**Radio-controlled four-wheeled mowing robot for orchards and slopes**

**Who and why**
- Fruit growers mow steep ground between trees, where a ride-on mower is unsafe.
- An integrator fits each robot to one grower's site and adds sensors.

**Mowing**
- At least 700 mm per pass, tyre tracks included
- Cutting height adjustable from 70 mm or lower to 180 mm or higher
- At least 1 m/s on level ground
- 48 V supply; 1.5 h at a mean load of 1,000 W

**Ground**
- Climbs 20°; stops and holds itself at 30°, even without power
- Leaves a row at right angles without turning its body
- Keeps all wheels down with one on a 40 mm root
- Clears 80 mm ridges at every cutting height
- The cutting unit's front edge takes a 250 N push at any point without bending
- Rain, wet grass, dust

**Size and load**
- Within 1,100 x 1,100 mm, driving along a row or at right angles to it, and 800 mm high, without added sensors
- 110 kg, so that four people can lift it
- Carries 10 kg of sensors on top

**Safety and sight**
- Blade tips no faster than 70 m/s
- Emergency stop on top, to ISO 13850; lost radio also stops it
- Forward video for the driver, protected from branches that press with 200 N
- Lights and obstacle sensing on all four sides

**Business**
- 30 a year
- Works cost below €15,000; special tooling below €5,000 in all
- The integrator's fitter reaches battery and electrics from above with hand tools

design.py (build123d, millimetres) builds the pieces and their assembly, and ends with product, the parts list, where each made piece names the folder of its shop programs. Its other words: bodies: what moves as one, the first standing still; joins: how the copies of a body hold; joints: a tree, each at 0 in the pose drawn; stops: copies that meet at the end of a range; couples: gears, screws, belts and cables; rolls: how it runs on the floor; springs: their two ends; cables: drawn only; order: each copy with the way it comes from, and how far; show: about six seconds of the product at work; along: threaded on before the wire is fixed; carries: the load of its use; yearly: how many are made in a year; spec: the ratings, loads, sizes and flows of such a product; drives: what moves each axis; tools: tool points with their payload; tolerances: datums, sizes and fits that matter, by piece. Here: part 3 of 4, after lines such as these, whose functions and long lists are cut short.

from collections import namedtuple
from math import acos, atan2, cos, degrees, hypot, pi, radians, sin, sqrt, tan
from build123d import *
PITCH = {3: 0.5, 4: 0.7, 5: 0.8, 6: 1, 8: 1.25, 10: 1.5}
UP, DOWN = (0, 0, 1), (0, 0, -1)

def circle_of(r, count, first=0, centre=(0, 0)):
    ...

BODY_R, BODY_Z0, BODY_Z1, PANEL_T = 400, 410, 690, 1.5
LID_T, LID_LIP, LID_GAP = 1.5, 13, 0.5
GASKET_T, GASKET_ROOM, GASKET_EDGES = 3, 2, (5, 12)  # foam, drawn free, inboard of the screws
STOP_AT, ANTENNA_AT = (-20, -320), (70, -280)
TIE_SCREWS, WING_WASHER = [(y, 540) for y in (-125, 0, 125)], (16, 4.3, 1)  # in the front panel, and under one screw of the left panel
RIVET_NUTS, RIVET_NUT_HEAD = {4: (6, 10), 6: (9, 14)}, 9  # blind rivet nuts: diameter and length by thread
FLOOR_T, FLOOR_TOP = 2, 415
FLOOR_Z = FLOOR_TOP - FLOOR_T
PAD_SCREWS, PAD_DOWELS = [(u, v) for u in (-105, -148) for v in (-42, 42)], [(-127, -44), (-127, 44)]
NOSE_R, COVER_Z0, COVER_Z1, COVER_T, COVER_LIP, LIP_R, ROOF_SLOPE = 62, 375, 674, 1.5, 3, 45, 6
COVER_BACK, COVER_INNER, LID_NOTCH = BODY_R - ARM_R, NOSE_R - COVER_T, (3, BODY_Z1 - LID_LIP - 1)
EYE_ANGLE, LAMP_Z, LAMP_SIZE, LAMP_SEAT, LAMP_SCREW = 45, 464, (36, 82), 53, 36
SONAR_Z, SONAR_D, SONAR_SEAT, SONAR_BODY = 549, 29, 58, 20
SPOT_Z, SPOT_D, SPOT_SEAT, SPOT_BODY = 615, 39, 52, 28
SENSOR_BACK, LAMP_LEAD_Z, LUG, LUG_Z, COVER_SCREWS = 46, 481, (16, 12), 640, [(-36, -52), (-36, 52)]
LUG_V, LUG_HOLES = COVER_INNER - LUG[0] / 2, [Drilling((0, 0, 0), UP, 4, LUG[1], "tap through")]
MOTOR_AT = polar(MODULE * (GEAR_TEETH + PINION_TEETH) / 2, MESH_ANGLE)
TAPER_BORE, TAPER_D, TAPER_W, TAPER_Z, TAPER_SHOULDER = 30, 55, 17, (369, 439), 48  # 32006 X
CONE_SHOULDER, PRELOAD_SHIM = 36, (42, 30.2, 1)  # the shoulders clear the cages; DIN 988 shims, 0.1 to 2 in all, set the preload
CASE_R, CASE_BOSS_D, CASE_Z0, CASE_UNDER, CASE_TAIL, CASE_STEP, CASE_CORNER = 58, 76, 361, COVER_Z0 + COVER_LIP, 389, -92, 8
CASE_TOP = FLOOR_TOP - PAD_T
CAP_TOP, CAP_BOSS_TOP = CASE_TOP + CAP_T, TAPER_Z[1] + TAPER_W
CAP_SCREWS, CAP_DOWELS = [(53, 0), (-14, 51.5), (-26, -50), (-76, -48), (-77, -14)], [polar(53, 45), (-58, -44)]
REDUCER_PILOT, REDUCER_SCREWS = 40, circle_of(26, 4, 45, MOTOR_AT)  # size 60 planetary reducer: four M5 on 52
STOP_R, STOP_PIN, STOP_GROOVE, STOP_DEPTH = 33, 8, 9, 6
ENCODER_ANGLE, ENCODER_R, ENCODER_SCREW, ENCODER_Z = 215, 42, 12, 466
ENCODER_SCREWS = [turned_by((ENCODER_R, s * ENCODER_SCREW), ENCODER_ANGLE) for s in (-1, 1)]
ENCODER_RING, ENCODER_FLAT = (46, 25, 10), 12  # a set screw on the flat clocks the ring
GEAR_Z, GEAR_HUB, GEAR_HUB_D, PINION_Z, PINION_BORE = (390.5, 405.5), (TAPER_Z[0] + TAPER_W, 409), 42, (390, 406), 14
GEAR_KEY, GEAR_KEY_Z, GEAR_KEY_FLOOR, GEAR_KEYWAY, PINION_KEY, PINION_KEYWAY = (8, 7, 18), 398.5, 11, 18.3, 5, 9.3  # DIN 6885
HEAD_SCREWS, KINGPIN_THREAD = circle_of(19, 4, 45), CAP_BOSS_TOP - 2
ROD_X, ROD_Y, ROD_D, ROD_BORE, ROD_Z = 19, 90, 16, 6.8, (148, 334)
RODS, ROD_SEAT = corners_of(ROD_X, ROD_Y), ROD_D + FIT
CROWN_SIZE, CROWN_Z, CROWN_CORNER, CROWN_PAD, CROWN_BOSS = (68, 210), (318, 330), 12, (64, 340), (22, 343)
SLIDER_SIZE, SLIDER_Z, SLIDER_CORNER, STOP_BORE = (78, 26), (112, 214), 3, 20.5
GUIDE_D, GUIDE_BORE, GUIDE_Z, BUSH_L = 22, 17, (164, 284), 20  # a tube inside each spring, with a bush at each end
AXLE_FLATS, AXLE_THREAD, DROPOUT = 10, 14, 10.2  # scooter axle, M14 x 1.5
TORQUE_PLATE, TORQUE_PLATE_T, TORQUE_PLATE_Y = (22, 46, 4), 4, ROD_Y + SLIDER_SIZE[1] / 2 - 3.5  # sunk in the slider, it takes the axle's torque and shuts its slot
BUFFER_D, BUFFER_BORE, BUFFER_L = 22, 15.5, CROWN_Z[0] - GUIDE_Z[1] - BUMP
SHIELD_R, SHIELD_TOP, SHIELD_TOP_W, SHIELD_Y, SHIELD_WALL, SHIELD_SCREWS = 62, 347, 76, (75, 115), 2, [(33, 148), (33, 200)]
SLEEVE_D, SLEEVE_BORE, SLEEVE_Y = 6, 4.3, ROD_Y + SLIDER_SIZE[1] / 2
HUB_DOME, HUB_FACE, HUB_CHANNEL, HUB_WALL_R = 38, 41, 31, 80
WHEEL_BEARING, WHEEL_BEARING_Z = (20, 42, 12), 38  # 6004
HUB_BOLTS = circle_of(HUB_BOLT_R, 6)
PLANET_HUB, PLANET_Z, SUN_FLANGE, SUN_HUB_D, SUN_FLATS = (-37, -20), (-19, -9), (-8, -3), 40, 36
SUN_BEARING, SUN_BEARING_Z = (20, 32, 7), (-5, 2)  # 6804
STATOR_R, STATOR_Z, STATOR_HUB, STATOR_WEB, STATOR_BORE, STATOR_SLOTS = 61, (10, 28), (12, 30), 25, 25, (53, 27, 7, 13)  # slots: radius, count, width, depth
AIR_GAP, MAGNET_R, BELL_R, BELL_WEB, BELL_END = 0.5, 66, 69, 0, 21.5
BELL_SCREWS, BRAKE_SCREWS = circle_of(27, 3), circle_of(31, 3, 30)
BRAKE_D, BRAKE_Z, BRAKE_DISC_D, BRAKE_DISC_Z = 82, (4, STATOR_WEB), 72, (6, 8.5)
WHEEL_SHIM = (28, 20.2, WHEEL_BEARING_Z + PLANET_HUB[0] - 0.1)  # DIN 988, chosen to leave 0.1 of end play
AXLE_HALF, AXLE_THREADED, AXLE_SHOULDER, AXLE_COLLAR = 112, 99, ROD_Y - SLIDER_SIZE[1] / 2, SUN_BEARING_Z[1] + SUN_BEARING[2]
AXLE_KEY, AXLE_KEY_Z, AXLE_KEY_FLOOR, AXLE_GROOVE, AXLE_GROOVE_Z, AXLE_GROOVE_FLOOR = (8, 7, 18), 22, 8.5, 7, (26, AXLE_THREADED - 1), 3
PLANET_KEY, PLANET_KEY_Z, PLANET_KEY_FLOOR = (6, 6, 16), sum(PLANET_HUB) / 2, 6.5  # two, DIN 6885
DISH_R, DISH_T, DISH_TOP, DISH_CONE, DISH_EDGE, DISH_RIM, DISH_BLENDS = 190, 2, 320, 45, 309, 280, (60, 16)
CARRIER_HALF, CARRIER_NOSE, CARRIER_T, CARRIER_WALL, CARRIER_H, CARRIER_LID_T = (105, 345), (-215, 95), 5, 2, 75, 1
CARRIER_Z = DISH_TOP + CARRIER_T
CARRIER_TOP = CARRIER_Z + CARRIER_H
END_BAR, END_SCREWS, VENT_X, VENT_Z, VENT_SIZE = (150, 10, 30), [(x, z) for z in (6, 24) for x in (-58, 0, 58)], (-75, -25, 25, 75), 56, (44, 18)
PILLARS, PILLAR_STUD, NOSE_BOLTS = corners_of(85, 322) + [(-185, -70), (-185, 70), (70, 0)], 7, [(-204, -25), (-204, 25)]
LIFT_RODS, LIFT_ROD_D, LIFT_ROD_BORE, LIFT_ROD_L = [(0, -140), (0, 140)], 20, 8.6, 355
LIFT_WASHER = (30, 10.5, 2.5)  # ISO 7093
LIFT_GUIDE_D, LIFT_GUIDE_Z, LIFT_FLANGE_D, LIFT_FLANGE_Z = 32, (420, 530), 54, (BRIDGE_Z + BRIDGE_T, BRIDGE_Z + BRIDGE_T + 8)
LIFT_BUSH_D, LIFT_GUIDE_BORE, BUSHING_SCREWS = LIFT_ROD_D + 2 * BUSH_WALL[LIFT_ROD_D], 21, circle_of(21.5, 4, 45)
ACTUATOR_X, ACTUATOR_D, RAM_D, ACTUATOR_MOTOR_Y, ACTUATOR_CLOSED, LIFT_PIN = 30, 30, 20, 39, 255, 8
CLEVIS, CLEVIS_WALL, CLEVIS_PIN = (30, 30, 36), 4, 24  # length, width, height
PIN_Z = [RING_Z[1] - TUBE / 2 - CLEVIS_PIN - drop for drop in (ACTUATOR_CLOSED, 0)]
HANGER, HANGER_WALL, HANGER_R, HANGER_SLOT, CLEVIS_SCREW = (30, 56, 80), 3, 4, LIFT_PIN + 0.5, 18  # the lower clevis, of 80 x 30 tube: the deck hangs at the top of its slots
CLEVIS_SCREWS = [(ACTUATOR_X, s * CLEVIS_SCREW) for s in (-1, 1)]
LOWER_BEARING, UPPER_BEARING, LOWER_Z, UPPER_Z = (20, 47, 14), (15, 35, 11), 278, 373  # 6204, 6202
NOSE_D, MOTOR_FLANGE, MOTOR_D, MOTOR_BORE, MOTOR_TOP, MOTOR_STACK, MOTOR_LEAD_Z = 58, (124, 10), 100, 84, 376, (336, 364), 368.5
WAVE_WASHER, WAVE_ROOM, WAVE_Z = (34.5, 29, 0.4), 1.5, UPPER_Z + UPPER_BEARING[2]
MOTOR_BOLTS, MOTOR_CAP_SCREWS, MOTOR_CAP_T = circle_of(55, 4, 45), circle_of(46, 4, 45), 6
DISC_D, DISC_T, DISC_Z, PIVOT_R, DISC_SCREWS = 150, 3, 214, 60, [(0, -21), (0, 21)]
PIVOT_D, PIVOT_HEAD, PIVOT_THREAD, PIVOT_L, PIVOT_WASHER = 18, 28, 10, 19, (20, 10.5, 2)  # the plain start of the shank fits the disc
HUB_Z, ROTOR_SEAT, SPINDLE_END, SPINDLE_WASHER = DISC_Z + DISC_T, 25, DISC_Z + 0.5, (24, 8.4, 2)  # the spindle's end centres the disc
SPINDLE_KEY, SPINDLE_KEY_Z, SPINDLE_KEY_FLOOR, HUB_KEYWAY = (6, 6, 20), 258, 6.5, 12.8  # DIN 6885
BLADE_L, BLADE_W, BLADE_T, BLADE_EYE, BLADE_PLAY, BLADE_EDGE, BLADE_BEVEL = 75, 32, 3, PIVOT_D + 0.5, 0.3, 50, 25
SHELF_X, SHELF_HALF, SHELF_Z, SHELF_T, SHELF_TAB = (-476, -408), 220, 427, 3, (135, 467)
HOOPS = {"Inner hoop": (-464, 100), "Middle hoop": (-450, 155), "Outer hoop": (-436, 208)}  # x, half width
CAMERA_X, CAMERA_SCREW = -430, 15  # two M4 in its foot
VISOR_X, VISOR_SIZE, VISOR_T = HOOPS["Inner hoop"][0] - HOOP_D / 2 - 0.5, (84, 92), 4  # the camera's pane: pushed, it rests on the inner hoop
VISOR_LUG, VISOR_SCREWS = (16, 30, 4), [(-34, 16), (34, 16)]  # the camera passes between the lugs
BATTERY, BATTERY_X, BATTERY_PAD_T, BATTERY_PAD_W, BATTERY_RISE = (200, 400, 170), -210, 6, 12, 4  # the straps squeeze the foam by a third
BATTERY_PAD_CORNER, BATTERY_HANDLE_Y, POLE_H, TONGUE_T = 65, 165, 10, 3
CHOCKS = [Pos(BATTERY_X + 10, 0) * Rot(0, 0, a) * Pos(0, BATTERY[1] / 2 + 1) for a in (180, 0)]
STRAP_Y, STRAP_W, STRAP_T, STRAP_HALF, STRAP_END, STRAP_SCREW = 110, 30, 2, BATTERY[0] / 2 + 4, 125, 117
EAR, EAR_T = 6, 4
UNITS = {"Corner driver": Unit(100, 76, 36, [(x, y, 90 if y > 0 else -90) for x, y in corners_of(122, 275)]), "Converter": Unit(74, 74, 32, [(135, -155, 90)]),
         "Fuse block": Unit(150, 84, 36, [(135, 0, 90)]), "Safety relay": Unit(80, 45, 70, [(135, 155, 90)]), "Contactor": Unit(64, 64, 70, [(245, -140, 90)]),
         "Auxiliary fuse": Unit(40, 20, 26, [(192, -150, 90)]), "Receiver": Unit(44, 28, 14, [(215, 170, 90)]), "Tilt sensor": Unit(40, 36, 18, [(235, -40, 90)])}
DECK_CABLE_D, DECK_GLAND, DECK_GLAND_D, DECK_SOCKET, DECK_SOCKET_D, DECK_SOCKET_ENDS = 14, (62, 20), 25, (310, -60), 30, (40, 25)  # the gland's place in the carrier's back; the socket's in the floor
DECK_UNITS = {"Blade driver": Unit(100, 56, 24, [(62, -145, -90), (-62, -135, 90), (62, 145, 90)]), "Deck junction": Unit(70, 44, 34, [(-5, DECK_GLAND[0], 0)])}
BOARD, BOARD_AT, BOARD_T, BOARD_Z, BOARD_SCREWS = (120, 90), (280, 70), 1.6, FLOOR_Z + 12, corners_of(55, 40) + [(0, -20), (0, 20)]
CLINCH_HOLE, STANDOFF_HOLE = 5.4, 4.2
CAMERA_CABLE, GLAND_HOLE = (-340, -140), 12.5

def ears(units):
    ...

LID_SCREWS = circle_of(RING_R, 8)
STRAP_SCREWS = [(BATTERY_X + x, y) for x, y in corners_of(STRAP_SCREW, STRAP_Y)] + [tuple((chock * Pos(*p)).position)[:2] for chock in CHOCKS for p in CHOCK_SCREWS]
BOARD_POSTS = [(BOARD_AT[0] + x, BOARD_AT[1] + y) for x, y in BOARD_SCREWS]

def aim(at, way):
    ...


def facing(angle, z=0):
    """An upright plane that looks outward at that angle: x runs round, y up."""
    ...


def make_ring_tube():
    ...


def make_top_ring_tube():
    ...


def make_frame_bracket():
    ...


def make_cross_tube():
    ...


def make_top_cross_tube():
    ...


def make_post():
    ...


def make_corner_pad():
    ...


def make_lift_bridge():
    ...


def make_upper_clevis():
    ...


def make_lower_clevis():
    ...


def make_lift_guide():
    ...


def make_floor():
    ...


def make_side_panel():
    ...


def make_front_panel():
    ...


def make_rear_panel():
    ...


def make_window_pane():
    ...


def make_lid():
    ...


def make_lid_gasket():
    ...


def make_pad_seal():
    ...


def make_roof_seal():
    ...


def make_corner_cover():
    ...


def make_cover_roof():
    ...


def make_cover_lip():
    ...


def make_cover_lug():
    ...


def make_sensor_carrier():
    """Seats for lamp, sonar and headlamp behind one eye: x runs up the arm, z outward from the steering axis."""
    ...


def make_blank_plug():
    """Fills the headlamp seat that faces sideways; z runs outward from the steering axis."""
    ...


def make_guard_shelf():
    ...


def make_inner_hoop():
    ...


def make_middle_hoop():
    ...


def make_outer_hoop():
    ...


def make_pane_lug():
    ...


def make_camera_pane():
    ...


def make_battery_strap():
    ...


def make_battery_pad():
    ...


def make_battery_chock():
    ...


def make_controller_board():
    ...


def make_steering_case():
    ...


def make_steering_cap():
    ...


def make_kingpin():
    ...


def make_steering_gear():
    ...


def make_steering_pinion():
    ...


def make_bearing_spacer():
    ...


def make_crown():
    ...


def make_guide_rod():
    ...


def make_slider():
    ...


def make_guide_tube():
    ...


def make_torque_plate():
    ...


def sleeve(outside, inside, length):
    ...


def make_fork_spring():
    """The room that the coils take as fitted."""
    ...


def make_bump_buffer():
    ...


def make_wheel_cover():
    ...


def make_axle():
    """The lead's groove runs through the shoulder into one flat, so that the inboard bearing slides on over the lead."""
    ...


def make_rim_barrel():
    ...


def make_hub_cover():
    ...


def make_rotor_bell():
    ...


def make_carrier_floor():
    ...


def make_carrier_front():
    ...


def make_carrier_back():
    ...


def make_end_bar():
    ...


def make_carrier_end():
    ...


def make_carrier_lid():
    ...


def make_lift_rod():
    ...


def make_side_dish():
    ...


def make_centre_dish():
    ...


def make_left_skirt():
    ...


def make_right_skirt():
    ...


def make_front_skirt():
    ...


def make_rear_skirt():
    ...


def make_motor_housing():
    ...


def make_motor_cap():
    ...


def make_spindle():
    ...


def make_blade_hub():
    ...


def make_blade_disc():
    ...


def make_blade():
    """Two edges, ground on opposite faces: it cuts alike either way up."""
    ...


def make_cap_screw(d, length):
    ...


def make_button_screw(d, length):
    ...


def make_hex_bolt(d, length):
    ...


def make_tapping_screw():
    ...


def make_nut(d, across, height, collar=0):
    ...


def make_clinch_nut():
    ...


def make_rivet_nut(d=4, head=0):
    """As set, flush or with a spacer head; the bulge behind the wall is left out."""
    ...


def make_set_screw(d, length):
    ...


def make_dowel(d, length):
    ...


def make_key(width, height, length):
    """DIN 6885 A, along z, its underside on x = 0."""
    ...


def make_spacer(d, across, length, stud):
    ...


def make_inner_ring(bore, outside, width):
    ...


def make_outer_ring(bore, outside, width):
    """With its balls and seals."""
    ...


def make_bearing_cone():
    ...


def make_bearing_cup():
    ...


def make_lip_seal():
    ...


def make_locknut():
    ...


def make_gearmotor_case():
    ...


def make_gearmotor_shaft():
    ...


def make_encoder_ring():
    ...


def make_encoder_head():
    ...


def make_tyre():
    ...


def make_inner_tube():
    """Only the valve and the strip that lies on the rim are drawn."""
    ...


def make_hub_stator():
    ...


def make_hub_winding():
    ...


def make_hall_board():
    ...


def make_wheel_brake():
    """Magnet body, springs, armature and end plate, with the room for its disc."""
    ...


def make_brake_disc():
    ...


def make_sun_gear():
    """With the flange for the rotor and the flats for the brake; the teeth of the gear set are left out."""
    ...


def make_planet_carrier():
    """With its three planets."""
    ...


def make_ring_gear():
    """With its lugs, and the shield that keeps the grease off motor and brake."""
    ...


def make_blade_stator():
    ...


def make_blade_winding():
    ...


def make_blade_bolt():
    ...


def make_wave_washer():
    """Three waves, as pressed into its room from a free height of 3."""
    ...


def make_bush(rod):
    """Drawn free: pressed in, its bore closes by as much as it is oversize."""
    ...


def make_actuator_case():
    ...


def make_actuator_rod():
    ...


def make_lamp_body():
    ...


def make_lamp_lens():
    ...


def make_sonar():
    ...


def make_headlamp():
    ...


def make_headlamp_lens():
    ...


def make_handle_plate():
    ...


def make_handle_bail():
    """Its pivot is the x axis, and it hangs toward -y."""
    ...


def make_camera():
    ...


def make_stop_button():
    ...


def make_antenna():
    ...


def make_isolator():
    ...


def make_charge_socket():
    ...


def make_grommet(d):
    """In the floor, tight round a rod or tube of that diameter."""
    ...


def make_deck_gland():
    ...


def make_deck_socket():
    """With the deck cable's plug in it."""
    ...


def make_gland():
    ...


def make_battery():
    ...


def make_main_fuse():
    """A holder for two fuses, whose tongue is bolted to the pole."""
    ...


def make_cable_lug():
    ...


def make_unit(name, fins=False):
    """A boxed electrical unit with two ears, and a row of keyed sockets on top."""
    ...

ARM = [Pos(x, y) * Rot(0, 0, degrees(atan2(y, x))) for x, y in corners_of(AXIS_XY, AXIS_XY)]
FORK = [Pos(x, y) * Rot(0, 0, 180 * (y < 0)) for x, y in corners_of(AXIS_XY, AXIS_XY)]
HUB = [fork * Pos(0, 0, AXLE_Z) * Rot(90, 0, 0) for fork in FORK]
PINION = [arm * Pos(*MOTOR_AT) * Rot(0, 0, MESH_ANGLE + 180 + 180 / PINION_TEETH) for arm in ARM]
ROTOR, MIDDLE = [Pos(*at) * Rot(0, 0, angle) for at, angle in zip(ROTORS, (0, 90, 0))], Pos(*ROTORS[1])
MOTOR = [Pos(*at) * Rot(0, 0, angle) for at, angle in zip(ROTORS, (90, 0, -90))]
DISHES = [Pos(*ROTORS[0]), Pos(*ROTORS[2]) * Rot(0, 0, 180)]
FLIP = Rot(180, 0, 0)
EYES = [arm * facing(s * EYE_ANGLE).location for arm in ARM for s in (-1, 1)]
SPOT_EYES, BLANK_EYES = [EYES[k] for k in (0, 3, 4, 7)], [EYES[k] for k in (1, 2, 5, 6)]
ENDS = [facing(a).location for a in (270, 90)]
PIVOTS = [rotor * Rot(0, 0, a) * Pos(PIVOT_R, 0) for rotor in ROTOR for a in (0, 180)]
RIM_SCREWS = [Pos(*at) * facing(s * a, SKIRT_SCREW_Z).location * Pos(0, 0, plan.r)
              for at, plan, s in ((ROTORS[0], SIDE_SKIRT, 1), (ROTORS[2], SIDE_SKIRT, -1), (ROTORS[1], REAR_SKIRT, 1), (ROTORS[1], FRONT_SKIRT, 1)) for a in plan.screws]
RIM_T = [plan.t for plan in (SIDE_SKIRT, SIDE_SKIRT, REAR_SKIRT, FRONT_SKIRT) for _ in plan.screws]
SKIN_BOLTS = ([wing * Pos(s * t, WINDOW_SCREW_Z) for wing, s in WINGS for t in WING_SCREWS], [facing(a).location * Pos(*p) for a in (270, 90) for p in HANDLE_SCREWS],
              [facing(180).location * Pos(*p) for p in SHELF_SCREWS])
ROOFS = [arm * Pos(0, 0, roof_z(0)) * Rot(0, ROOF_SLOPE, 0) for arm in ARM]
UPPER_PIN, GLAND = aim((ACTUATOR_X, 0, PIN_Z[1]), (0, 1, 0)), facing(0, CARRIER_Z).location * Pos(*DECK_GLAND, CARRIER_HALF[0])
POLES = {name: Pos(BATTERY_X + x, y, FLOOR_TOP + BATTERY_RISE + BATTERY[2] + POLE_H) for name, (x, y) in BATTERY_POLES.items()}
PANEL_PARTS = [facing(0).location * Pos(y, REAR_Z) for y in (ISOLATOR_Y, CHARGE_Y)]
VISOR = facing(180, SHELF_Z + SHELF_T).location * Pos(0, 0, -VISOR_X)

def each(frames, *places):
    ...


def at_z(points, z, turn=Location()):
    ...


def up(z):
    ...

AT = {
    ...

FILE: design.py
    "Handle screw, thread lock": each(SKIN_BOLTS[1], up(BODY_R + 2)),
    "Guard shelf": [Location()], **{name: [Pos(x, 0, SHELF_Z + SHELF_T)] for name, (x, _) in HOOPS.items()},
    "Guard screw, thread lock": each(SKIN_BOLTS[2], up(BODY_R + SHELF_T)),
    "Pane lug": [VISOR * Pos(x, 0, -VISOR_LUG[2]) for x, _ in VISOR_SCREWS], "Camera pane": [VISOR],
    "Camera pane screw": each([VISOR], *at_z(VISOR_SCREWS, VISOR_T)), "Camera pane nut": each([VISOR], *at_z(VISOR_SCREWS, -VISOR_LUG[2], FLIP)),
    "Camera": [Pos(CAMERA_X, 0, SHELF_Z + SHELF_T)], "Camera screw, thread lock": at_z([(CAMERA_X, s * CAMERA_SCREW) for s in (-1, 1)], SHELF_Z, FLIP),
    "Lid gasket": [Location()], "Lid": [Location()], "Lid screw, thread lock": at_z(LID_SCREWS, BODY_Z1),
    "Stop button": at_z([STOP_AT], BODY_Z1), "Antenna": at_z([ANTENNA_AT], BODY_Z1), "Antenna nut": at_z([ANTENNA_AT], BODY_Z1 - LID_T, FLIP),
    "Isolator": [PANEL_PARTS[0] * up(BODY_R)], "Charge socket": [PANEL_PARTS[1] * up(BODY_R)],
    "Panel nut": each(PANEL_PARTS, up(BODY_R - PANEL_T) * FLIP) + at_z([STOP_AT], BODY_Z1 - LID_T, FLIP),
    # corner covers
    "Corner cover": ARM, "Cover roof": ROOFS, "Roof seal": ROOFS, "Pad seal": ARM, "Cover lip": ARM, "Sensor carrier": each(EYES, Rot(0, 0, 90)),
    "Cover lug": each(ARM, *[facing(0).location * Pos(s * LUG_V, LUG_Z, COVER_BACK) for s in (-1, 1)]),
    "Cover screw, thread lock": each(ARM, *[aim((COVER_BACK - PANEL_T, s * LUG_V, LUG_Z), (-1, 0, 0)) for s in (-1, 1)], *at_z(COVER_SCREWS, COVER_Z0, FLIP)),
    "Marker lamp": each(EYES, Pos(0, LAMP_Z, LAMP_SEAT)), "Marker lens": each(EYES, Pos(0, LAMP_Z, LAMP_SEAT)),
    "Lamp screw": each(EYES, *[Pos(0, LAMP_Z + s * LAMP_SCREW, LAMP_SEAT + 3.5) for s in (-1, 1)]),
    "Ultrasonic sensor": each(EYES, Pos(0, SONAR_Z, SONAR_SEAT)), "Blank plug": each(BLANK_EYES, Pos(0, SPOT_Z)),
    "Headlamp": each(SPOT_EYES, Pos(0, SPOT_Z, SPOT_SEAT)), "Headlamp lens": each(SPOT_EYES, Pos(0, SPOT_Z, SPOT_SEAT)),
    # steering
    "Steering case": ARM, "Steering cap": ARM, "Kingpin": FORK, "Steering gear": FORK, "Preload shim": each(FORK, up(GEAR_HUB[1])), "Bearing spacer": FORK, "Steering pinion": PINION,
    "Kingpin bearing cone": each(FORK, up(TAPER_Z[0]), up(CAP_BOSS_TOP) * FLIP), "Kingpin bearing cup": each(FORK, up(TAPER_Z[0]), up(CAP_BOSS_TOP) * FLIP),
    "Kingpin seal": each(ARM, up(CASE_Z0)), "Kingpin locknut": each(FORK, up(CAP_BOSS_TOP)), "Gear key": each(FORK, Pos(GEAR_KEY_FLOOR, 0, GEAR_KEY_Z)),
    "Stop pin": each(ARM, Pos(STOP_R, 0, CASE_TOP + STOP_DEPTH - 21)),
    "Steering motor": each(ARM, Pos(*MOTOR_AT)), "Steering motor shaft": PINION,
    "Pinion washer": each(PINION, up(PINION_Z[0] - 1.5)), "Pinion screw, thread lock": each(PINION, up(PINION_Z[0] - 1.5) * FLIP),
    "Reducer screw": each(ARM, *at_z(REDUCER_SCREWS, CASE_TOP + 5.5, FLIP)), "Cap screw": each(ARM, *at_z(CAP_SCREWS, CAP_TOP)),
    "Cap dowel": each(ARM, *at_z(CAP_DOWELS, CASE_TOP - 8)), "Pad dowel": each(ARM, *at_z(PAD_DOWELS, CASE_TOP - 10)), "Module screw, thread lock": each(ARM, *at_z(PAD_SCREWS, CASE_TAIL, FLIP)),
    "Encoder ring": each(FORK, up(ENCODER_Z)), "Encoder set screw, thread lock": each(FORK, aim((ENCODER_FLAT + 10, 0, ENCODER_Z + ENCODER_RING[2] / 2), (1, 0, 0))),
    "Encoder head": each(ARM, Rot(0, 0, ENCODER_ANGLE)), "Encoder screw": each(ARM, *at_z(ENCODER_SCREWS, CAP_TOP + EAR_T)),
    # forks
    "Crown": FORK, "Crown screw, thread lock": each(FORK, *at_z(HEAD_SCREWS, CROWN_Z[0] + 8.5, FLIP)), "Guide rod": each(FORK, *at_z(RODS, 0)),
    "Rod washer": each(FORK, *at_z(RODS, CROWN_BOSS[1])), "Rod bolt, thread lock": each(FORK, *at_z(RODS, CROWN_BOSS[1] + 1.6)),
    "Bump buffer": each(FORK, *at_z(RODS, CROWN_Z[0] - BUFFER_L)), "Fork spring": each(FORK, *at_z(RODS, SLIDER_Z[1])),
    "Slider": each(FORK, Rot(0, 0, 180) * Pos(0, ROD_Y), Pos(0, ROD_Y)), "Guide tube": each(FORK, *at_z(RODS, 0)),
    "Guide bush": each(each(FORK, *at_z(RODS, 0)), up(GUIDE_Z[0]), up(GUIDE_Z[1] - BUSH_L)),
    "Rebound ring": each(FORK, *at_z(RODS, ROD_Z[0])), "Stop washer": each(FORK, *at_z(RODS, ROD_Z[0] - 2)), "Stop screw, thread lock": each(FORK, *at_z(RODS, ROD_Z[0] - 2, FLIP)),
    "Wheel cover": FORK, "Wheel cover screw, thread lock": each(FORK, *[aim((x, SHIELD_Y[1], z), (0, 1, 0)) for x, z in SHIELD_SCREWS]),
    "Cover sleeve": each(FORK, *[aim((x, SLEEVE_Y, z), (0, 1, 0)) for x, z in SHIELD_SCREWS]),
    # wheels
    "Axle": HUB, "Axle key": each(HUB, Pos(AXLE_KEY_FLOOR, 0, AXLE_KEY_Z)), "Hub stator": HUB, "Hub winding": HUB, "Hall board": HUB,
    "Wheel brake": HUB, "Brake disc": HUB, "Brake screw, thread lock": each(HUB, *at_z(BRAKE_SCREWS, STATOR_Z[1])),
    "Rotor bell": HUB, "Hub magnet ring": each(HUB, up(STATOR_Z[0])), "Bell screw, thread lock": each(HUB, *at_z(BELL_SCREWS, BELL_WEB)),
    "Sun gear": HUB, "Sun bearing inner": each(HUB, *map(up, SUN_BEARING_Z)), "Sun bearing outer": each(HUB, *map(up, SUN_BEARING_Z)), "Sun spacer": each(HUB, up(PLANET_HUB[1])),
    "Planet carrier": HUB, "Planet key": each(HUB, *[Rot(0, 0, a) * Pos(PLANET_KEY_FLOOR, 0, PLANET_KEY_Z) for a in (0, 180)]), "Ring gear": HUB,
    "Wheel shim": each(HUB, up(PLANET_HUB[0]) * FLIP), "Rim barrel": HUB, "Tyre": HUB, "Inner tube": HUB, "Hub cover": each(HUB, Location(), FLIP),
    "Wheel bearing inner": each(HUB, up(WHEEL_BEARING_Z), FLIP * up(WHEEL_BEARING_Z)), "Wheel bearing outer": each(HUB, up(WHEEL_BEARING_Z), FLIP * up(WHEEL_BEARING_Z)),
    "Hub screw, thread lock": each(HUB, *each([Location(), FLIP], *at_z(HUB_BOLTS, HUB_CHANNEL))),
    "Torque plate": each(HUB, *each([Location(), FLIP], up(TORQUE_PLATE_Y))), "Axle nut, thread lock": each(HUB, *each([Location(), FLIP], up(TORQUE_PLATE_Y + TORQUE_PLATE_T))),
    # deck
    "Carrier floor": [Location()], "Carrier front": [up(CARRIER_Z)], "Carrier back": [facing(0, CARRIER_Z).location * up(CARRIER_HALF[0] - CARRIER_WALL)],
    "End bar": [Rot(0, 0, a) * Pos(0, CARRIER_HALF[1] - CARRIER_WALL - END_BAR[1] / 2, CARRIER_Z + END_BAR[2] / 2) for a in (180, 0)],
    "Carrier end": each(ENDS, Pos(0, CARRIER_Z, CARRIER_HALF[1] - CARRIER_WALL)), "End screw, thread lock": each(ENDS, *[Pos(x, CARRIER_Z + z, CARRIER_HALF[1]) for x, z in END_SCREWS]),
    "Carrier pillar": at_z(PILLARS, CARRIER_Z), "Carrier lid": [Location()], "Carrier lid screw, thread lock": at_z(PILLARS, CARRIER_TOP + CARRIER_LID_T),
    "Side dish": DISHES, "Centre dish": [MIDDLE], "Left skirt": [ROTOR[0]], "Right skirt": [ROTOR[2]], "Front skirt": [MIDDLE], "Rear skirt": [MIDDLE],
    "Dish screw": at_z(NOSE_BOLTS, DISH_TOP - DISH_T, FLIP), "Dish nut": at_z(NOSE_BOLTS, CARRIER_Z),
    "Skirt screw": [place * up(t) for place, t in zip(RIM_SCREWS, RIM_T)], "Skirt nut": each(RIM_SCREWS, up(-DISH_T - 0.05) * FLIP),
    "Lift rod": at_z(LIFT_RODS, CARRIER_Z + LIFT_WASHER[2]), "Lift rod washer": at_z(LIFT_RODS, CARRIER_Z) + at_z(LIFT_RODS, DISH_TOP - DISH_T, FLIP),
    "Lift rod bolt, thread lock": at_z(LIFT_RODS, DISH_TOP - DISH_T - LIFT_WASHER[2], FLIP),
    "Lift guide": at_z(LIFT_RODS, 0), "Lift bushing": each(at_z(LIFT_RODS, 0), up(LIFT_GUIDE_Z[0]), up(LIFT_GUIDE_Z[1] - BUSH_L)),
    "Bushing screw": each(at_z(LIFT_RODS, 0), *at_z(BUSHING_SCREWS, LIFT_FLANGE_Z[1])), "Rod wiper": at_z(LIFT_RODS, FLOOR_Z), "Floor grommet": [Pos(ACTUATOR_X, 0, FLOOR_Z)],
    "Lower clevis": [Pos(ACTUATOR_X, 0, CARRIER_Z)], "Clevis screw, thread lock": at_z(CLEVIS_SCREWS, DISH_TOP, FLIP), "Clevis nut": at_z(CLEVIS_SCREWS, CARRIER_Z, FLIP),
    "Lift actuator": [Pos(ACTUATOR_X, 0)], "Lift actuator rod": [Pos(ACTUATOR_X, 0)], "Float pin": [aim((ACTUATOR_X - HANGER[0] / 2, 0, PIN_Z[0]), (1, 0, 0))],
    "Lift pin": [UPPER_PIN * up(CLEVIS[1] / 2)], "Lift pin nut": [UPPER_PIN * up(-CLEVIS[1] / 2) * FLIP],
    "Motor housing": MOTOR, "Motor cap": MOTOR, "Blade stator": MOTOR, "Blade winding": MOTOR, "Motor cap screw": each(MOTOR, *at_z(MOTOR_CAP_SCREWS, MOTOR_TOP + MOTOR_CAP_T)),
    "Motor bolt, thread lock": each(MOTOR, *at_z(MOTOR_BOLTS, DISH_TOP - DISH_T, FLIP)), "Spindle": ROTOR, "Blade rotor": each(ROTOR, up(MOTOR_STACK[0])),
    "Lower bearing inner": each(ROTOR, up(LOWER_Z)), "Lower bearing outer": each(ROTOR, up(LOWER_Z)), "Upper bearing inner": each(ROTOR, up(UPPER_Z)), "Upper bearing outer": each(ROTOR, up(UPPER_Z)),
    "Wave washer": each(MOTOR, up(WAVE_Z)), "Spindle key": each(ROTOR, Pos(SPINDLE_KEY_FLOOR, 0, SPINDLE_KEY_Z)), "Blade hub": ROTOR, "Blade disc": ROTOR,
    "Disc screw, thread lock": each(ROTOR, *at_z(DISC_SCREWS, DISC_Z, FLIP)),
    "Spindle washer": each(ROTOR, up(DISC_Z) * FLIP), "Spindle bolt, thread lock": each(ROTOR, up(DISC_Z - SPINDLE_WASHER[2]) * FLIP),
    "Blade": each(PIVOTS, up(DISC_Z - BLADE_PLAY - BLADE_T)), "Blade bolt": each(PIVOTS, up(DISC_Z - 2 * BLADE_PLAY - BLADE_T) * FLIP),
    "Blade washer": each(PIVOTS, up(HUB_Z)), "Blade nut": each(PIVOTS, up(HUB_Z + PIVOT_WASHER[2])),
    **{name: [Pos(x, y, CARRIER_Z) * Rot(0, 0, a) for x, y, a in unit.places] for name, unit in DECK_UNITS.items()}, "Deck unit screw": at_z(ears(DECK_UNITS), CARRIER_Z + EAR_T),
    "Deck gland": [GLAND], "Deck gland nut": [GLAND * up(-CARRIER_WALL) * FLIP], "Deck socket": at_z([DECK_SOCKET], FLOOR_Z, FLIP), "Deck socket nut": at_z([DECK_SOCKET], FLOOR_TOP),
    "Camera gland": at_z([CAMERA_CABLE], FLOOR_Z, FLIP), "Gland nut": at_z([CAMERA_CABLE], FLOOR_TOP),
    # electrics
    "Battery pad": [Pos(BATTERY_X, 0, FLOOR_TOP)], "Battery": [Pos(BATTERY_X, 0, FLOOR_TOP + BATTERY_RISE)], "Battery chock": each(CHOCKS, up(FLOOR_TOP)),
    "Battery strap": at_z([(BATTERY_X, -STRAP_Y), (BATTERY_X, STRAP_Y)], FLOOR_TOP), "Strap screw, thread lock": at_z(STRAP_SCREWS, FLOOR_TOP + STRAP_T),
    "Main fuse": [POLES["plus"]], "Cable lug": [POLES["minus"]], "Pole bolt": each(POLES.values(), up(TONGUE_T)),
    **{name: [Pos(x, y, FLOOR_TOP) * Rot(0, 0, a) for x, y, a in unit.places] for name, unit in UNITS.items()}, "Unit screw": at_z(ears(UNITS), FLOOR_TOP + EAR_T),
    "Board standoff": at_z(BOARD_POSTS, FLOOR_Z), "Controller board": at_z([BOARD_AT], BOARD_Z), "Board screw": at_z(BOARD_POSTS, BOARD_Z + BOARD_T),
}


def copies(name, piece):
    return [place * piece for place in AT[name]]


if __name__ == "__main__":
    assembly = Compound(children=[
        *copies("Ring tube", make_ring_tube()),  # Ring tube
        *copies("Top ring tube", make_top_ring_tube()),  # Top ring tube
        *copies("Frame bracket", make_frame_bracket()),  # Frame bracket
        *copies("Rivet nut", make_rivet_nut()),  # Rivet nut
        *copies("Lid rivet nut", make_rivet_nut(head=GASKET_ROOM)),  # Lid rivet nut
        *copies("Cross tube", make_cross_tube()),  # Cross tube
        *copies("Top cross tube", make_top_cross_tube()),  # Top cross tube
        *copies("Post", make_post()),  # Post
        *copies("Corner pad", make_corner_pad()),  # Corner pad
        *copies("Lift bridge", make_lift_bridge()),  # Lift bridge
        *copies("Upper clevis", make_upper_clevis()),  # Upper clevis
        *copies("Floor", make_floor()),  # Floor
        *copies("Floor screw, thread lock", make_button_screw(4, 12)),  # Floor screw, thread lock
        *copies("Floor nut", make_clinch_nut()),  # Floor nut
        *copies("Pad seal", make_pad_seal()),  # Pad seal
        *copies("Rear panel", make_rear_panel()),  # Rear panel
        *copies("Side panel", make_side_panel()),  # Side panel
        *copies("Front panel", make_front_panel()),  # Front panel
        *copies("Panel screw, thread lock", make_button_screw(4, 12)),  # Panel screw, thread lock
        *copies("Panel washer", sleeve(*WING_WASHER)),  # Panel washer
        *copies("Tie screw", make_button_screw(4, 10)),  # Tie screw
        *copies("Tie nut", make_nut(4, 7, 3.2, 1.8)),  # Tie nut
        *copies("Window pane", make_window_pane()),  # Window pane
        *copies("Window screw", make_button_screw(4, 12)),  # Window screw
        *copies("Window nut", make_nut(4, 7, 3.2, 1.8)),  # Window nut
        *copies("Handle plate", make_handle_plate()),  # Handle plate
        *copies("Handle bail", make_handle_bail()),  # Handle bail
        *copies("Handle screw, thread lock", make_button_screw(4, 8)),  # Handle screw, thread lock
        *copies("Guard shelf", make_guard_shelf()),  # Guard shelf
        *copies("Inner hoop", make_inner_hoop()),  # Inner hoop
        *copies("Middle hoop", make_middle_hoop()),  # Middle hoop
        *copies("Outer hoop", make_outer_hoop()),  # Outer hoop
        *copies("Guard screw, thread lock", make_button_screw(4, 10)),  # Guard screw, thread lock
        *copies("Camera", make_camera()),  # Camera
        *copies("Camera screw, thread lock", make_button_screw(4, 8)),  # Camera screw, thread lock
        *copies("Pane lug", make_pane_lug()),  # Pane lug
        *copies("Camera pane", make_camera_pane()),  # Camera pane
        *copies("Camera pane screw", make_button_screw(4, 16)),  # Camera pane screw
        *copies("Camera pane nut", make_nut(4, 7, 3.2, 1.8)),  # Camera pane nut
        *copies("Lid gasket", make_lid_gasket()),  # Lid gasket
        *copies("Lid", make_lid()),  # Lid
        *copies("Lid screw, thread lock", make_button_screw(4, 12)),  # Lid screw, thread lock
        *copies("Stop button", make_stop_button()),  # Stop button
        *copies("Antenna", make_antenna()),  # Antenna
        *copies("Antenna nut", make_nut(12, 16, 4)),  # Antenna nut
        *copies("Isolator", make_isolator()),  # Isolator
        *copies("Charge socket", make_charge_socket()),  # Charge socket
        *copies("Panel nut", make_nut(22, 28, 5)),  # Panel nut
        *copies("Corner cover", make_corner_cover()),  # Corner cover
        *copies("Cover roof", make_cover_roof()),  # Cover roof
        *copies("Roof seal", make_roof_seal()),  # Roof seal
        *copies("Cover lip", make_cover_lip()),  # Cover lip
        *copies("Cover lug", make_cover_lug()),  # Cover lug
        *copies("Sensor carrier", make_sensor_carrier()),  # Sensor carrier
        *copies("Cover screw, thread lock", make_button_screw(4, 10)),  # Cover screw, thread lock
        *copies("Marker lamp", make_lamp_body()),  # Marker lamp
        *copies("Marker lens", make_lamp_lens()),  # Marker lens
        *copies("Lamp screw", make_tapping_screw()),  # Lamp screw
        *copies("Ultrasonic sensor", make_sonar()),  # Ultrasonic sensor
        *copies("Blank plug", make_blank_plug()),  # Blank plug
        *copies("Headlamp", make_headlamp()),  # Headlamp
        *copies("Headlamp lens", make_headlamp_lens()),  # Headlamp lens
        *copies("Steering case", make_steering_case()),  # Steering case
        *copies("Steering cap", make_steering_cap()),  # Steering cap
        *copies("Kingpin", make_kingpin()),  # Kingpin
        *copies("Steering gear", make_steering_gear()),  # Steering gear
        *copies("Preload shim", sleeve(*PRELOAD_SHIM)),  # Preload shim
        *copies("Bearing spacer", make_bearing_spacer()),  # Bearing spacer
        *copies("Steering pinion", make_steering_pinion()),  # Steering pinion
        *copies("Kingpin bearing cone", make_bearing_cone()),  # Kingpin bearing cone
        *copies("Kingpin bearing cup", make_bearing_cup()),  # Kingpin bearing cup
        *copies("Kingpin seal", make_lip_seal()),  # Kingpin seal
        *copies("Kingpin locknut", make_locknut()),  # Kingpin locknut
        *copies("Gear key", make_key(*GEAR_KEY)),  # Gear key
        *copies("Stop pin", make_dowel(STOP_PIN, 20)),  # Stop pin
        *copies("Steering motor", make_gearmotor_case()),  # Steering motor
        *copies("Steering motor shaft", make_gearmotor_shaft()),  # Steering motor shaft
        *copies("Pinion washer", sleeve(20, 5.3, 1.5)),  # Pinion washer
        *copies("Pinion screw, thread lock", make_button_screw(5, 12)),  # Pinion screw, thread lock
        *copies("Reducer screw", make_cap_screw(5, 14)),  # Reducer screw
        *copies("Cap screw", make_cap_screw(5, 20)),  # Cap screw
        *copies("Cap dowel", make_dowel(5, 16)),  # Cap dowel
        *copies("Pad dowel", make_dowel(6, 16)),  # Pad dowel
        *copies("Module screw, thread lock", make_cap_screw(8, 25)),  # Module screw, thread lock
        *copies("Encoder ring", make_encoder_ring()),  # Encoder ring
        *copies("Encoder set screw, thread lock", make_set_screw(4, 10)),  # Encoder set screw, thread lock
        *copies("Encoder head", make_encoder_head()),  # Encoder head
        *copies("Encoder screw", make_button_screw(4, 12)),  # Encoder screw
        *copies("Crown", make_crown()),  # Crown
        *copies("Crown screw, thread lock", make_cap_screw(8, 20)),  # Crown screw, thread lock
        *copies("Guide rod", make_guide_rod()),  # Guide rod
        *copies("Rod washer", sleeve(16, 8.4, 1.6)),  # Rod washer
        *copies("Rod bolt, thread lock", make_hex_bolt(8, 25)),  # Rod bolt, thread lock
        *copies("Bump buffer", make_bump_buffer()),  # Bump buffer
        *copies("Fork spring", make_fork_spring()),  # Fork spring
        *copies("Slider", make_slider()),  # Slider
        *copies("Guide tube", make_guide_tube()),  # Guide tube
        *copies("Guide bush", make_bush(ROD_D)),  # Guide bush
        *copies("Rebound ring", sleeve(20, BUFFER_BORE, 2)),  # Rebound ring
        *copies("Stop washer", sleeve(20, 8.4, 2)),  # Stop washer
        *copies("Stop screw, thread lock", make_button_screw(8, 12)),  # Stop screw, thread lock
        *copies("Wheel cover", make_wheel_cover()),  # Wheel cover
        *copies("Cover sleeve", sleeve(SLEEVE_D, SLEEVE_BORE, SHIELD_Y[1] - SLEEVE_Y)),  # Cover sleeve
        *copies("Wheel cover screw, thread lock", make_button_screw(4, 20)),  # Wheel cover screw, thread lock
        *copies("Axle", make_axle()),  # Axle
        *copies("Axle key", make_key(*AXLE_KEY)),  # Axle key
        *copies("Hub stator", make_hub_stator()),  # Hub stator
        *copies("Hub winding", make_hub_winding()),  # Hub winding
        *copies("Hall board", make_hall_board()),  # Hall board
        *copies("Wheel brake", make_wheel_brake()),  # Wheel brake
        *copies("Brake disc", make_brake_disc()),  # Brake disc
        *copies("Brake screw, thread lock", make_button_screw(4, 10)),  # Brake screw, thread lock
        *copies("Rotor bell", make_rotor_bell()),  # Rotor bell
        *copies("Hub magnet ring", sleeve(2 * MAGNET_R - 0.06, 2 * (STATOR_R + AIR_GAP), STATOR_Z[1] - STATOR_Z[0])),  # Hub magnet ring
        *copies("Bell screw, thread lock", make_button_screw(4, 8)),  # Bell screw, thread lock
        *copies("Sun gear", make_sun_gear()),  # Sun gear
        *copies("Sun bearing inner", make_inner_ring(*SUN_BEARING)),  # Sun bearing inner
        *copies("Sun bearing outer", make_outer_ring(*SUN_BEARING)),  # Sun bearing outer
        *copies("Sun spacer", sleeve(23, 20.2, SUN_BEARING_Z[0] - PLANET_HUB[1])),  # Sun spacer
        *copies("Planet carrier", make_planet_carrier()),  # Planet carrier
        *copies("Planet key", make_key(*PLANET_KEY)),  # Planet key
        *copies("Ring gear", make_ring_gear()),  # Ring gear
        *copies("Wheel shim", sleeve(*WHEEL_SHIM)),  # Wheel shim
        *copies("Rim barrel", make_rim_barrel()),  # Rim barrel
        *copies("Tyre", make_tyre()),  # Tyre
        *copies("Inner tube", make_inner_tube()),  # Inner tube
        *copies("Hub cover", make_hub_cover()),  # Hub cover
        *copies("Wheel bearing inner", make_inner_ring(*WHEEL_BEARING)),  # Wheel bearing inner

        *copies("Wheel bearing outer", make_outer_ring(*WHEEL_BEARING)),  # Wheel bearing outer
        *copies("Hub screw, thread lock", make_cap_screw(4, 12)),  # Hub screw, thread lock
        *copies("Torque plate", make_torque_plate()),  # Torque plate
        *copies("Axle nut, thread lock", make_nut(AXLE_THREAD, 21, 7)),  # Axle nut, thread lock
        *copies("Carrier floor", make_carrier_floor()),  # Carrier floor
        *copies("Carrier front", make_carrier_front()),  # Carrier front
        *copies("Carrier back", make_carrier_back()),  # Carrier back
        *copies("End bar", make_end_bar()),  # End bar
        *copies("Carrier end", make_carrier_end()),  # Carrier end
        *copies("End screw, thread lock", make_button_screw(4, 10)),  # End screw, thread lock
        *copies("Carrier pillar", make_spacer(5, 8, CARRIER_H, PILLAR_STUD)),  # Carrier pillar
        *copies("Carrier lid", make_carrier_lid()),  # Carrier lid
        *copies("Carrier lid screw, thread lock", make_button_screw(5, 12)),  # Carrier lid screw, thread lock
        *copies("Side dish", make_side_dish()),  # Side dish
        *copies("Centre dish", make_centre_dish()),  # Centre dish
        *copies("Dish screw", make_button_screw(6, 16)),  # Dish screw
        *copies("Dish nut", make_nut(6, 10, 5.2, 1.8)),  # Dish nut
        *copies("Left skirt", make_left_skirt()),  # Left skirt
        *copies("Right skirt", make_right_skirt()),  # Right skirt
        *copies("Front skirt", make_front_skirt()),  # Front skirt
        *copies("Rear skirt", make_rear_skirt()),  # Rear skirt
        *copies("Skirt screw", make_button_screw(4, 12)),  # Skirt screw
        *copies("Skirt nut", make_nut(4, 7, 3.2, 1.8)),  # Skirt nut
        *copies("Lift rod", make_lift_rod()),  # Lift rod
        *copies("Lift rod washer", sleeve(*LIFT_WASHER)),  # Lift rod washer
        *copies("Lift rod bolt, thread lock", make_hex_bolt(10, 25)),  # Lift rod bolt, thread lock
        *copies("Lift guide", make_lift_guide()),  # Lift guide
        *copies("Lift bushing", make_bush(LIFT_ROD_D)),  # Lift bushing
        *copies("Bushing screw", make_cap_screw(5, 16)),  # Bushing screw
        *copies("Rod wiper", make_grommet(LIFT_ROD_D)),  # Rod wiper
        *copies("Lower clevis", make_lower_clevis()),  # Lower clevis
        *copies("Clevis screw, thread lock", make_button_screw(6, 20)),  # Clevis screw, thread lock
        *copies("Clevis nut", make_rivet_nut(6)),  # Clevis nut
        *copies("Lift actuator", make_actuator_case()),  # Lift actuator
        *copies("Lift actuator rod", make_actuator_rod()),  # Lift actuator rod
        *copies("Float pin", make_dowel(LIFT_PIN, HANGER[0])),  # Float pin
        *copies("Lift pin", make_hex_bolt(8, 40)),  # Lift pin
        *copies("Lift pin nut", make_nut(8, 13, 6.8, 2.4)),  # Lift pin nut
        *copies("Motor housing", make_motor_housing()),  # Motor housing
        *copies("Motor cap", make_motor_cap()),  # Motor cap
        *copies("Blade stator", make_blade_stator()),  # Blade stator
        *copies("Blade winding", make_blade_winding()),  # Blade winding
        *copies("Motor cap screw", make_cap_screw(4, 12)),  # Motor cap screw
        *copies("Motor bolt, thread lock", make_button_screw(6, 16)),  # Motor bolt, thread lock
        *copies("Spindle", make_spindle()),  # Spindle
        *copies("Blade rotor", sleeve(47, 25.04, MOTOR_STACK[1] - MOTOR_STACK[0])),  # Blade rotor
        *copies("Lower bearing inner", make_inner_ring(*LOWER_BEARING)),  # Lower bearing inner
        *copies("Lower bearing outer", make_outer_ring(*LOWER_BEARING)),  # Lower bearing outer
        *copies("Upper bearing inner", make_inner_ring(*UPPER_BEARING)),  # Upper bearing inner
        *copies("Upper bearing outer", make_outer_ring(*UPPER_BEARING)),  # Upper bearing outer
        *copies("Wave washer", make_wave_washer()),  # Wave washer
        *copies("Spindle key", make_key(*SPINDLE_KEY)),  # Spindle key
        *copies("Blade hub", make_blade_hub()),  # Blade hub
        *copies("Blade disc", make_blade_disc()),  # Blade disc
        *copies("Disc screw, thread lock", make_button_screw(6, 12)),  # Disc screw, thread lock
        *copies("Spindle washer", sleeve(*SPINDLE_WASHER)),  # Spindle washer
        *copies("Spindle bolt, thread lock", make_hex_bolt(8, 20)),  # Spindle bolt, thread lock
        *copies("Blade", make_blade()),  # Blade
        *copies("Blade bolt", make_blade_bolt()),  # Blade bolt
        *copies("Blade washer", sleeve(*PIVOT_WASHER)),  # Blade washer
        *copies("Blade nut", make_nut(10, 16, 8.4, 3)),  # Blade nut
        *copies("Blade driver", make_unit("Blade driver", fins=True)),  # Blade driver
        *copies("Deck junction", make_unit("Deck junction")),  # Deck junction
        *copies("Deck unit screw", make_button_screw(4, 8)),  # Deck unit screw
        *copies("Deck gland", make_deck_gland()),  # Deck gland
        *copies("Deck gland nut", make_nut(DECK_GLAND_D, 32, 6)),  # Deck gland nut
        *copies("Deck socket", make_deck_socket()),  # Deck socket
        *copies("Deck socket nut", make_nut(DECK_SOCKET_D, 36, 6)),  # Deck socket nut
        *copies("Floor grommet", make_grommet(ACTUATOR_D)),  # Floor grommet
        *copies("Camera gland", make_gland()),  # Camera gland
        *copies("Gland nut", make_nut(12, 17, 5)),  # Gland nut
        *copies("Battery pad", make_battery_pad()),  # Battery pad
        *copies("Battery", make_battery()),  # Battery
        *copies("Main fuse", make_main_fuse()),  # Main fuse
        *copies("Cable lug", make_cable_lug()),  # Cable lug
        *copies("Pole bolt", make_hex_bolt(8, 16)),  # Pole bolt
        *copies("Battery strap", make_battery_strap()),  # Battery strap
        *copies("Battery chock", make_battery_chock()),  # Battery chock
        *copies("Strap screw, thread lock", make_button_screw(4, 8)),  # Strap screw, thread lock
        *copies("Corner driver", make_unit("Corner driver", fins=True)),  # Corner driver
        *copies("Converter", make_unit("Converter", fins=True)),  # Converter
        *copies("Fuse block", make_unit("Fuse block")),  # Fuse block
        *copies("Safety relay", make_unit("Safety relay")),  # Safety relay
        *copies("Contactor", make_unit("Contactor")),  # Contactor
        *copies("Auxiliary fuse", make_unit("Auxiliary fuse")),  # Auxiliary fuse
        *copies("Receiver", make_unit("Receiver")),  # Receiver
        *copies("Tilt sensor", make_unit("Tilt sensor")),  # Tilt sensor
        *copies("Unit screw", make_button_screw(4, 8)),  # Unit screw
        *copies("Board standoff", sleeve(STANDOFF_HOLE, 3, BOARD_Z - FLOOR_Z)),  # Board standoff
        *copies("Controller board", make_controller_board()),  # Controller board
        *copies("Board screw", make_button_screw(3, 6)),  # Board screw
    ])


# ======== The product
STEEL, SHEET, ALLOY, CRMO, SHAFT, WEAR = "mild steel S235", "aluminium 5052-H32", "aluminium 6061-T6", "alloy steel 42CrMo4", "hardened shaft steel", "wear steel 450 HB"
BLACK, YELLOW, BLUE, ANODISED = "#0e1014 paint", "#f0d818 paint", "#38a8ec paint", "black anodised"
RUBBER, PLASTIC, BRIGHT = "black rubber", "black plastic", "zinc steel"
GEARMOTOR = "brushless servo gearmotor 48 V 100 W 3000 rpm with encoder and 50:1 planetary reducer"
HUB_STATOR = "frameless hub motor stator 122 x 18, 48 V 200 W 5.8 N m, with Hall encoder and thermistor"
HUB_GEARS = "planetary hub gear set 4.4:1, module 1, 60 N m, without freewheel"
WHEEL_BRAKE = "spring-applied brake 10 N m, 82 x 21, coil 48 V 12 W"
BLADE_STATOR = "frameless brushless motor stator 84 x 28, 48 V 600 W 4400 rpm, with Hall encoder"
TYRE = "knobby tyre 290 x 96 for a 6.5 inch split rim, with tube and bent valve"
ACTUATOR = "linear actuator 12 V 750 N, stroke 150, self-locking, with end switches and potentiometer"


def made(folder, material, finish, **more):
    return {"folder": folder, "material": material, "finish": finish, **more}


def bought(name, finish=None, grams=None, **more):
    return {key: v for key, v in dict(bought=name, finish=finish, grams=grams, **more).items() if v}


def tapped(d, at, way, depth, pitch=None):
    return {"male": False, "d": d, "pitch": pitch or PITCH[d], "from": list(at), "to": [a + w * depth for a, w in zip(at, way)]}


def stud(d, pitch, length):
    return {"male": True, "d": d, "pitch": pitch, "from": [0, 0, 0], "to": [0, 0, -length]}


RIVET_THREAD = {d: [tapped(d, (0, 0, -d), DOWN, length - d)] for d, (_, length) in RIVET_NUTS.items()}
PIECES = {
    "Ring tube": made("ring_tube", STEEL, BLACK),
    "Top ring tube": made("top_ring_tube", STEEL, BLACK),
    "Frame bracket": made("frame_bracket", STEEL, BLACK),
    "Rivet nut": bought("blind rivet nut M4, 6 x 10, flush head", BRIGHT, 1.2, threads=RIVET_THREAD[4]),
    "Lid rivet nut": bought("blind rivet nut M4, 6 x 10, spacer head 9 x 2", BRIGHT, 2, threads=RIVET_THREAD[4]),
    "Cross tube": made("cross_tube", STEEL, BLACK),
    "Top cross tube": made("top_cross_tube", STEEL, BLACK),
    "Post": made("post", STEEL, BLACK),
    "Corner pad": made("corner_pad", STEEL, BLACK),
    "Lift bridge": made("lift_bridge", STEEL, BLACK),
    "Upper clevis": made("upper_clevis", STEEL, BLACK),
    "Floor": made("floor", SHEET, BLACK),
    "Floor screw, thread lock": bought("ISO7380 M4x12"),
    "Floor nut": bought("CLINCH M4"),
    "Pad seal": made("pad_seal", "foam", RUBBER),
    "Rear panel": made("rear_panel", SHEET, BLACK),
    "Side panel": made("side_panel", SHEET, BLACK),
    "Front panel": made("front_panel", SHEET, BLACK),
    "Panel screw, thread lock": bought("ISO7380 M4x12", BRIGHT),
    "Panel washer": bought("penny washer 4.3 x 16 x 1", BRIGHT, 1.5),
    "Tie screw": bought("ISO7380 M4x10", BRIGHT),
    "Tie nut": bought("ISO10511 M4"),
    "Window pane": made("window_pane", "acrylic", "#5070d0 plastic"),
    "Window screw": bought("ISO7380 M4x12", BRIGHT),
    "Window nut": bought("ISO10511 M4"),
    "Handle plate": bought("folding chest handle 80 mm, stainless, with friction hinge", "blackened steel", 45),
    "Handle bail": bought("folding chest handle 80 mm, stainless, with friction hinge", "chrome", 65),
    "Handle screw, thread lock": bought("ISO7380 M4x8", BRIGHT),
    "Guard shelf": made("guard_shelf", STEEL, BLACK),
    "Inner hoop": made("inner_hoop", STEEL, BLACK),
    "Middle hoop": made("middle_hoop", STEEL, BLACK),
    "Outer hoop": made("outer_hoop", STEEL, BLACK),
    "Guard screw, thread lock": bought("ISO7380 M4x10", BRIGHT),
    "Camera": bought("outdoor video camera 12 V 2 W with transmitter", "#1c2a55 plastic", 120, threads=[tapped(4, (0, s * CAMERA_SCREW, 0), UP, 8) for s in (-1, 1)]),
    "Camera screw, thread lock": bought("ISO7380 M4x8"),
    "Pane lug": made("pane_lug", STEEL, BLACK),
    "Camera pane": made("camera_pane", "polycarbonate", "#5070d0 plastic"),
    "Camera pane screw": bought("ISO7380 M4x16", BRIGHT),
    "Camera pane nut": bought("ISO10511 M4"),
    "Lid gasket": made("lid_gasket", "foam", RUBBER),
    "Lid": made("lid", SHEET, YELLOW),
    "Lid screw, thread lock": bought("ISO7380 M4x12", BRIGHT),
    "Stop button": bought("emergency stop button 22 mm, mushroom 40, 2 NC", "#d0203c plastic", 60, threads=[stud(22, 1.5, 14)]),
    "Antenna": bought("stub antenna 2.4 GHz, M12 bulkhead", PLASTIC, 20, threads=[stud(12, 1, 14)]),
    "Antenna nut": bought("bulkhead nut M12x1", "zinc steel", 4, threads=[tapped(12, (0, 0, 0), UP, 4, 1)]),
    "Isolator": bought("battery isolator switch 60 V 200 A, 22 mm", "#c0281e plastic", 150, threads=[stud(22, 1.5, 14)]),
    "Charge socket": bought("charging socket 60 V 15 A with cap, 22 mm", PLASTIC, 40, threads=[stud(22, 1.5, 14)]),
    "Panel nut": bought("panel nut M22x1.5", "zinc steel", 10, threads=[tapped(22, (0, 0, 0), UP, 5, 1.5)]),
    "Corner cover": made("corner_cover", SHEET, YELLOW),
    "Cover roof": made("cover_roof", SHEET, YELLOW),
    "Roof seal": made("roof_seal", "foam", RUBBER),
    "Cover lip": made("cover_lip", SHEET, YELLOW),
    "Cover lug": made("cover_lug", ALLOY, YELLOW),
    "Sensor carrier": made("sensor_carrier", "PA12", PLASTIC),
    "Cover screw, thread lock": bought("ISO7380 M4x10", BRIGHT),
    "Marker lamp": bought("LED marker lamp 12 V 1 W", PLASTIC, 12),
    "Marker lens": bought("LED marker lamp 12 V 1 W", "#9a78f0 plastic", 12),
    "Lamp screw": bought("TAPPING 2.9x9.5"),
    "Ultrasonic sensor": bought("ultrasonic range sensor 12 V, sealed, 20 mm", PLASTIC, 12),
    "Blank plug": made("blank_plug", "PA12", YELLOW),
    "Headlamp": bought("LED headlamp 12 V 3 W, 28 mm", PLASTIC, 25),
    "Headlamp lens": bought("LED headlamp 12 V 3 W, 28 mm", "white plastic", 2),
    "Steering case": made("steering_case", ALLOY, ANODISED),
    "Steering cap": made("steering_cap", ALLOY, ANODISED),
    "Kingpin": made("kingpin", CRMO, "#56622a paint", threads=[{"male": True, "d": TAPER_BORE, "pitch": 1.5, "from": [0, 0, ENCODER_Z], "to": [0, 0, KINGPIN_THREAD]}]),
    "Steering gear": made("steering_gear", CRMO, "steel"),
    "Preload shim": bought("shim washer DIN 988 30 x 42 x 1", "steel", 5),
    "Bearing spacer": made("bearing_spacer", ALLOY, "aluminium"),
    "Steering pinion": made("steering_pinion", CRMO, "steel"),
    "Kingpin bearing cone": bought("tapered roller bearing 32006 X, 30 x 55 x 17", "steel", 105),
    "Kingpin bearing cup": bought("tapered roller bearing 32006 X, 30 x 55 x 17", "steel", 65),
    "Kingpin seal": bought("lip seal 40 x 55 x 7 NBR", RUBBER, 12, material="rubber NBR"),
    "Kingpin locknut": bought("self-locking shaft nut KM6, M30x1.5", "steel", 40, threads=[tapped(30, (0, 0, 0), UP, 7, 1.5)]),
    "Gear key": bought("parallel key DIN 6885 A 8x7x18", "steel", 7),
    "Stop pin": bought("ISO2338 8x20"),
    "Steering motor": bought(GEARMOTOR, "#30343a paint", 1450, threads=[tapped(5, (*p, CAP_TOP), UP, 10) for p in circle_of(26, 4, 45)]),
    "Steering motor shaft": bought(GEARMOTOR, "steel", 80, threads=[tapped(5, (0, 0, PINION_Z[0] + 0.5), UP, 12.5)]),
    "Pinion washer": bought("penny washer 5.3 x 20 x 1.5", "zinc steel", 3),
    "Pinion screw, thread lock": bought("ISO7380 M5x12"),
    "Reducer screw": bought("ISO4762 M5x14"),
    "Cap screw": bought("ISO4762 M5x20"),
    "Cap dowel": bought("ISO2338 5x16"),
    "Pad dowel": bought("ISO2338 6x16"),
    "Module screw, thread lock": bought("ISO4762 M8x25"),
    "Encoder ring": bought("magnetic ring for absolute encoder, 25 x 46 x 10", "blackened steel", 45,
                           threads=[tapped(4, (ENCODER_RING[0] / 2, 0, ENCODER_RING[2] / 2), (-1, 0, 0), (ENCODER_RING[0] - ENCODER_RING[1]) / 2)]),
    "Encoder set screw, thread lock": bought("ISO4026 M4x10"),
    "Encoder head": bought("absolute ring encoder read head 5 V, 14 bit", "#2a5ca8 plastic", 25),
    "Encoder screw": bought("ISO7380 M4x12"),
    "Crown": made("crown", ALLOY, ANODISED),
    "Crown screw, thread lock": bought("ISO4762 M8x20"),
    "Guide rod": made("guide_rod", SHAFT, "chrome"),  # the stock is sold hard-chromed
    "Rod washer": bought("ISO7089 M8"),
    "Rod bolt, thread lock": bought("ISO4017 M8x25", BRIGHT),
    "Bump buffer": made("bump_buffer", "TPU", RUBBER),  # 95 Shore A: it gives under 2 in a drop from a kerb
    "Fork spring": made("fork_spring", "spring steel", "#3a3c40 paint"),
    "Slider": made("slider", ALLOY, ANODISED),
    "Guide tube": made("guide_tube", ALLOY, ANODISED),
    "Guide bush": bought("PTFE-lined plain bearing bush 16 x 18 x 20", "steel", 8),
    "Rebound ring": bought("rubber buffer washer 15.5 x 20 x 2", RUBBER, 1, material="rubber NBR"),
    "Stop washer": bought("penny washer 8.4 x 20 x 2", "zinc steel", 4),
    "Stop screw, thread lock": bought("ISO7380 M8x12"),
    "Wheel cover": made("wheel_cover", "PA12", YELLOW),
    "Cover sleeve": bought("plain spacer 4.3 x 6 x 12", "aluminium", 0.5),
    "Wheel cover screw, thread lock": bought("ISO7380 M4x20", BRIGHT),
    "Axle": made("axle", CRMO, "zinc steel", threads=[{"male": True, "d": AXLE_THREAD, "pitch": 1.5, "from": [0, 0, s * AXLE_HALF], "to": [0, 0, s * AXLE_THREADED]} for s in (-1, 1)]),
    "Axle key": bought("parallel key DIN 6885 A 8x7x18", "steel", 7),
    "Hub stator": bought(HUB_STATOR, "#70757c paint", 660),
    "Hub winding": bought(HUB_STATOR, "copper", 280),
    "Hall board": bought(HUB_STATOR, "#1d7a46 plastic", 5),
    "Wheel brake": bought(WHEEL_BRAKE, "blackened steel", 570, threads=[tapped(4, (*p, BRAKE_Z[1]), DOWN, 8) for p in BRAKE_SCREWS]),
    "Brake disc": bought(WHEEL_BRAKE, "#6b5a40 plastic", 26),
    "Brake screw, thread lock": bought("ISO7380 M4x10"),
    "Rotor bell": made("rotor_bell", ALLOY, "aluminium"),
    "Hub magnet ring": bought("frameless hub motor rotor 132 x 18, 30 magnets in a steel ring", "steel", 250),
    "Bell screw, thread lock": bought("ISO7380 M4x8"),
    "Sun gear": bought(HUB_GEARS, "steel", 150, threads=[tapped(4, (*p, SUN_FLANGE[1]), DOWN, SUN_FLANGE[1] - SUN_FLANGE[0]) for p in BELL_SCREWS]),
    "Sun bearing inner": bought("BEARING 6804"),
    "Sun bearing outer": bought("BEARING 6804"),
    "Sun spacer": bought("plain spacer 20.2 x 23 x 15", "steel", 11),
    "Planet carrier": bought(HUB_GEARS, "steel", 380),
    "Planet key": bought("parallel key DIN 6885 A 6x6x16", "steel", 4),
    "Ring gear": bought(HUB_GEARS, "steel", 250),
    "Wheel shim": bought("shim washers DIN 988 20 x 28, 0.9 in all", "steel", 2),
    "Rim barrel": made("rim_barrel", ALLOY, ANODISED),
    "Tyre": bought(TYRE, RUBBER, 1070, material="rubber NR"),
    "Inner tube": bought(TYRE, RUBBER, 180, material="rubber NR"),
    "Hub cover": made("hub_cover", ALLOY, ANODISED),
    "Wheel bearing inner": bought("BEARING 6004"),
    "Wheel bearing outer": bought("BEARING 6004"),
    "Hub screw, thread lock": bought("ISO4762 M4x12"),
    "Torque plate": made("torque_plate", WEAR, "zinc steel"),
    "Axle nut, thread lock": bought("ISO4035 M14x1.5"),
    "Carrier floor": made("carrier_floor", SHEET, BLACK),
    "Carrier front": made("carrier_front", SHEET, BLACK),
    "Carrier back": made("carrier_back", SHEET, BLACK),
    "End bar": made("end_bar", ALLOY, BLACK),
    "Carrier end": made("carrier_end", SHEET, BLACK),
    "End screw, thread lock": bought("ISO7380 M4x10", BRIGHT),
    "Carrier pillar": bought("hexagon spacer M5 x 75, male-female", "aluminium", 11, threads=[stud(5, 0.8, PILLAR_STUD), tapped(5, (0, 0, CARRIER_H), DOWN, 12.5)]),
    "Carrier lid": made("carrier_lid", SHEET, BLACK),
    "Carrier lid screw, thread lock": bought("ISO7380 M5x12"),
    "Side dish": made("side_dish", SHEET, BLUE),
    "Centre dish": made("centre_dish", SHEET, BLUE),
    "Dish screw": bought("ISO7380 M6x16"),
    "Dish nut": bought("ISO7040 M6"),
    "Left skirt": made("left_skirt", WEAR, BLACK),
    "Right skirt": made("right_skirt", WEAR, BLACK),
    "Front skirt": made("front_skirt", WEAR, BLACK),
    "Rear skirt": made("rear_skirt", WEAR, BLACK),
    "Skirt screw": bought("ISO7380 M4x12", "blackened steel"),
    "Skirt nut": bought("ISO10511 M4"),
    "Lift rod": made("lift_rod", SHAFT, "chrome"),
    "Lift rod washer": bought("penny washer 10.5 x 30 x 2.5", BRIGHT, 12),
    "Lift rod bolt, thread lock": bought("ISO4017 M10x25"),
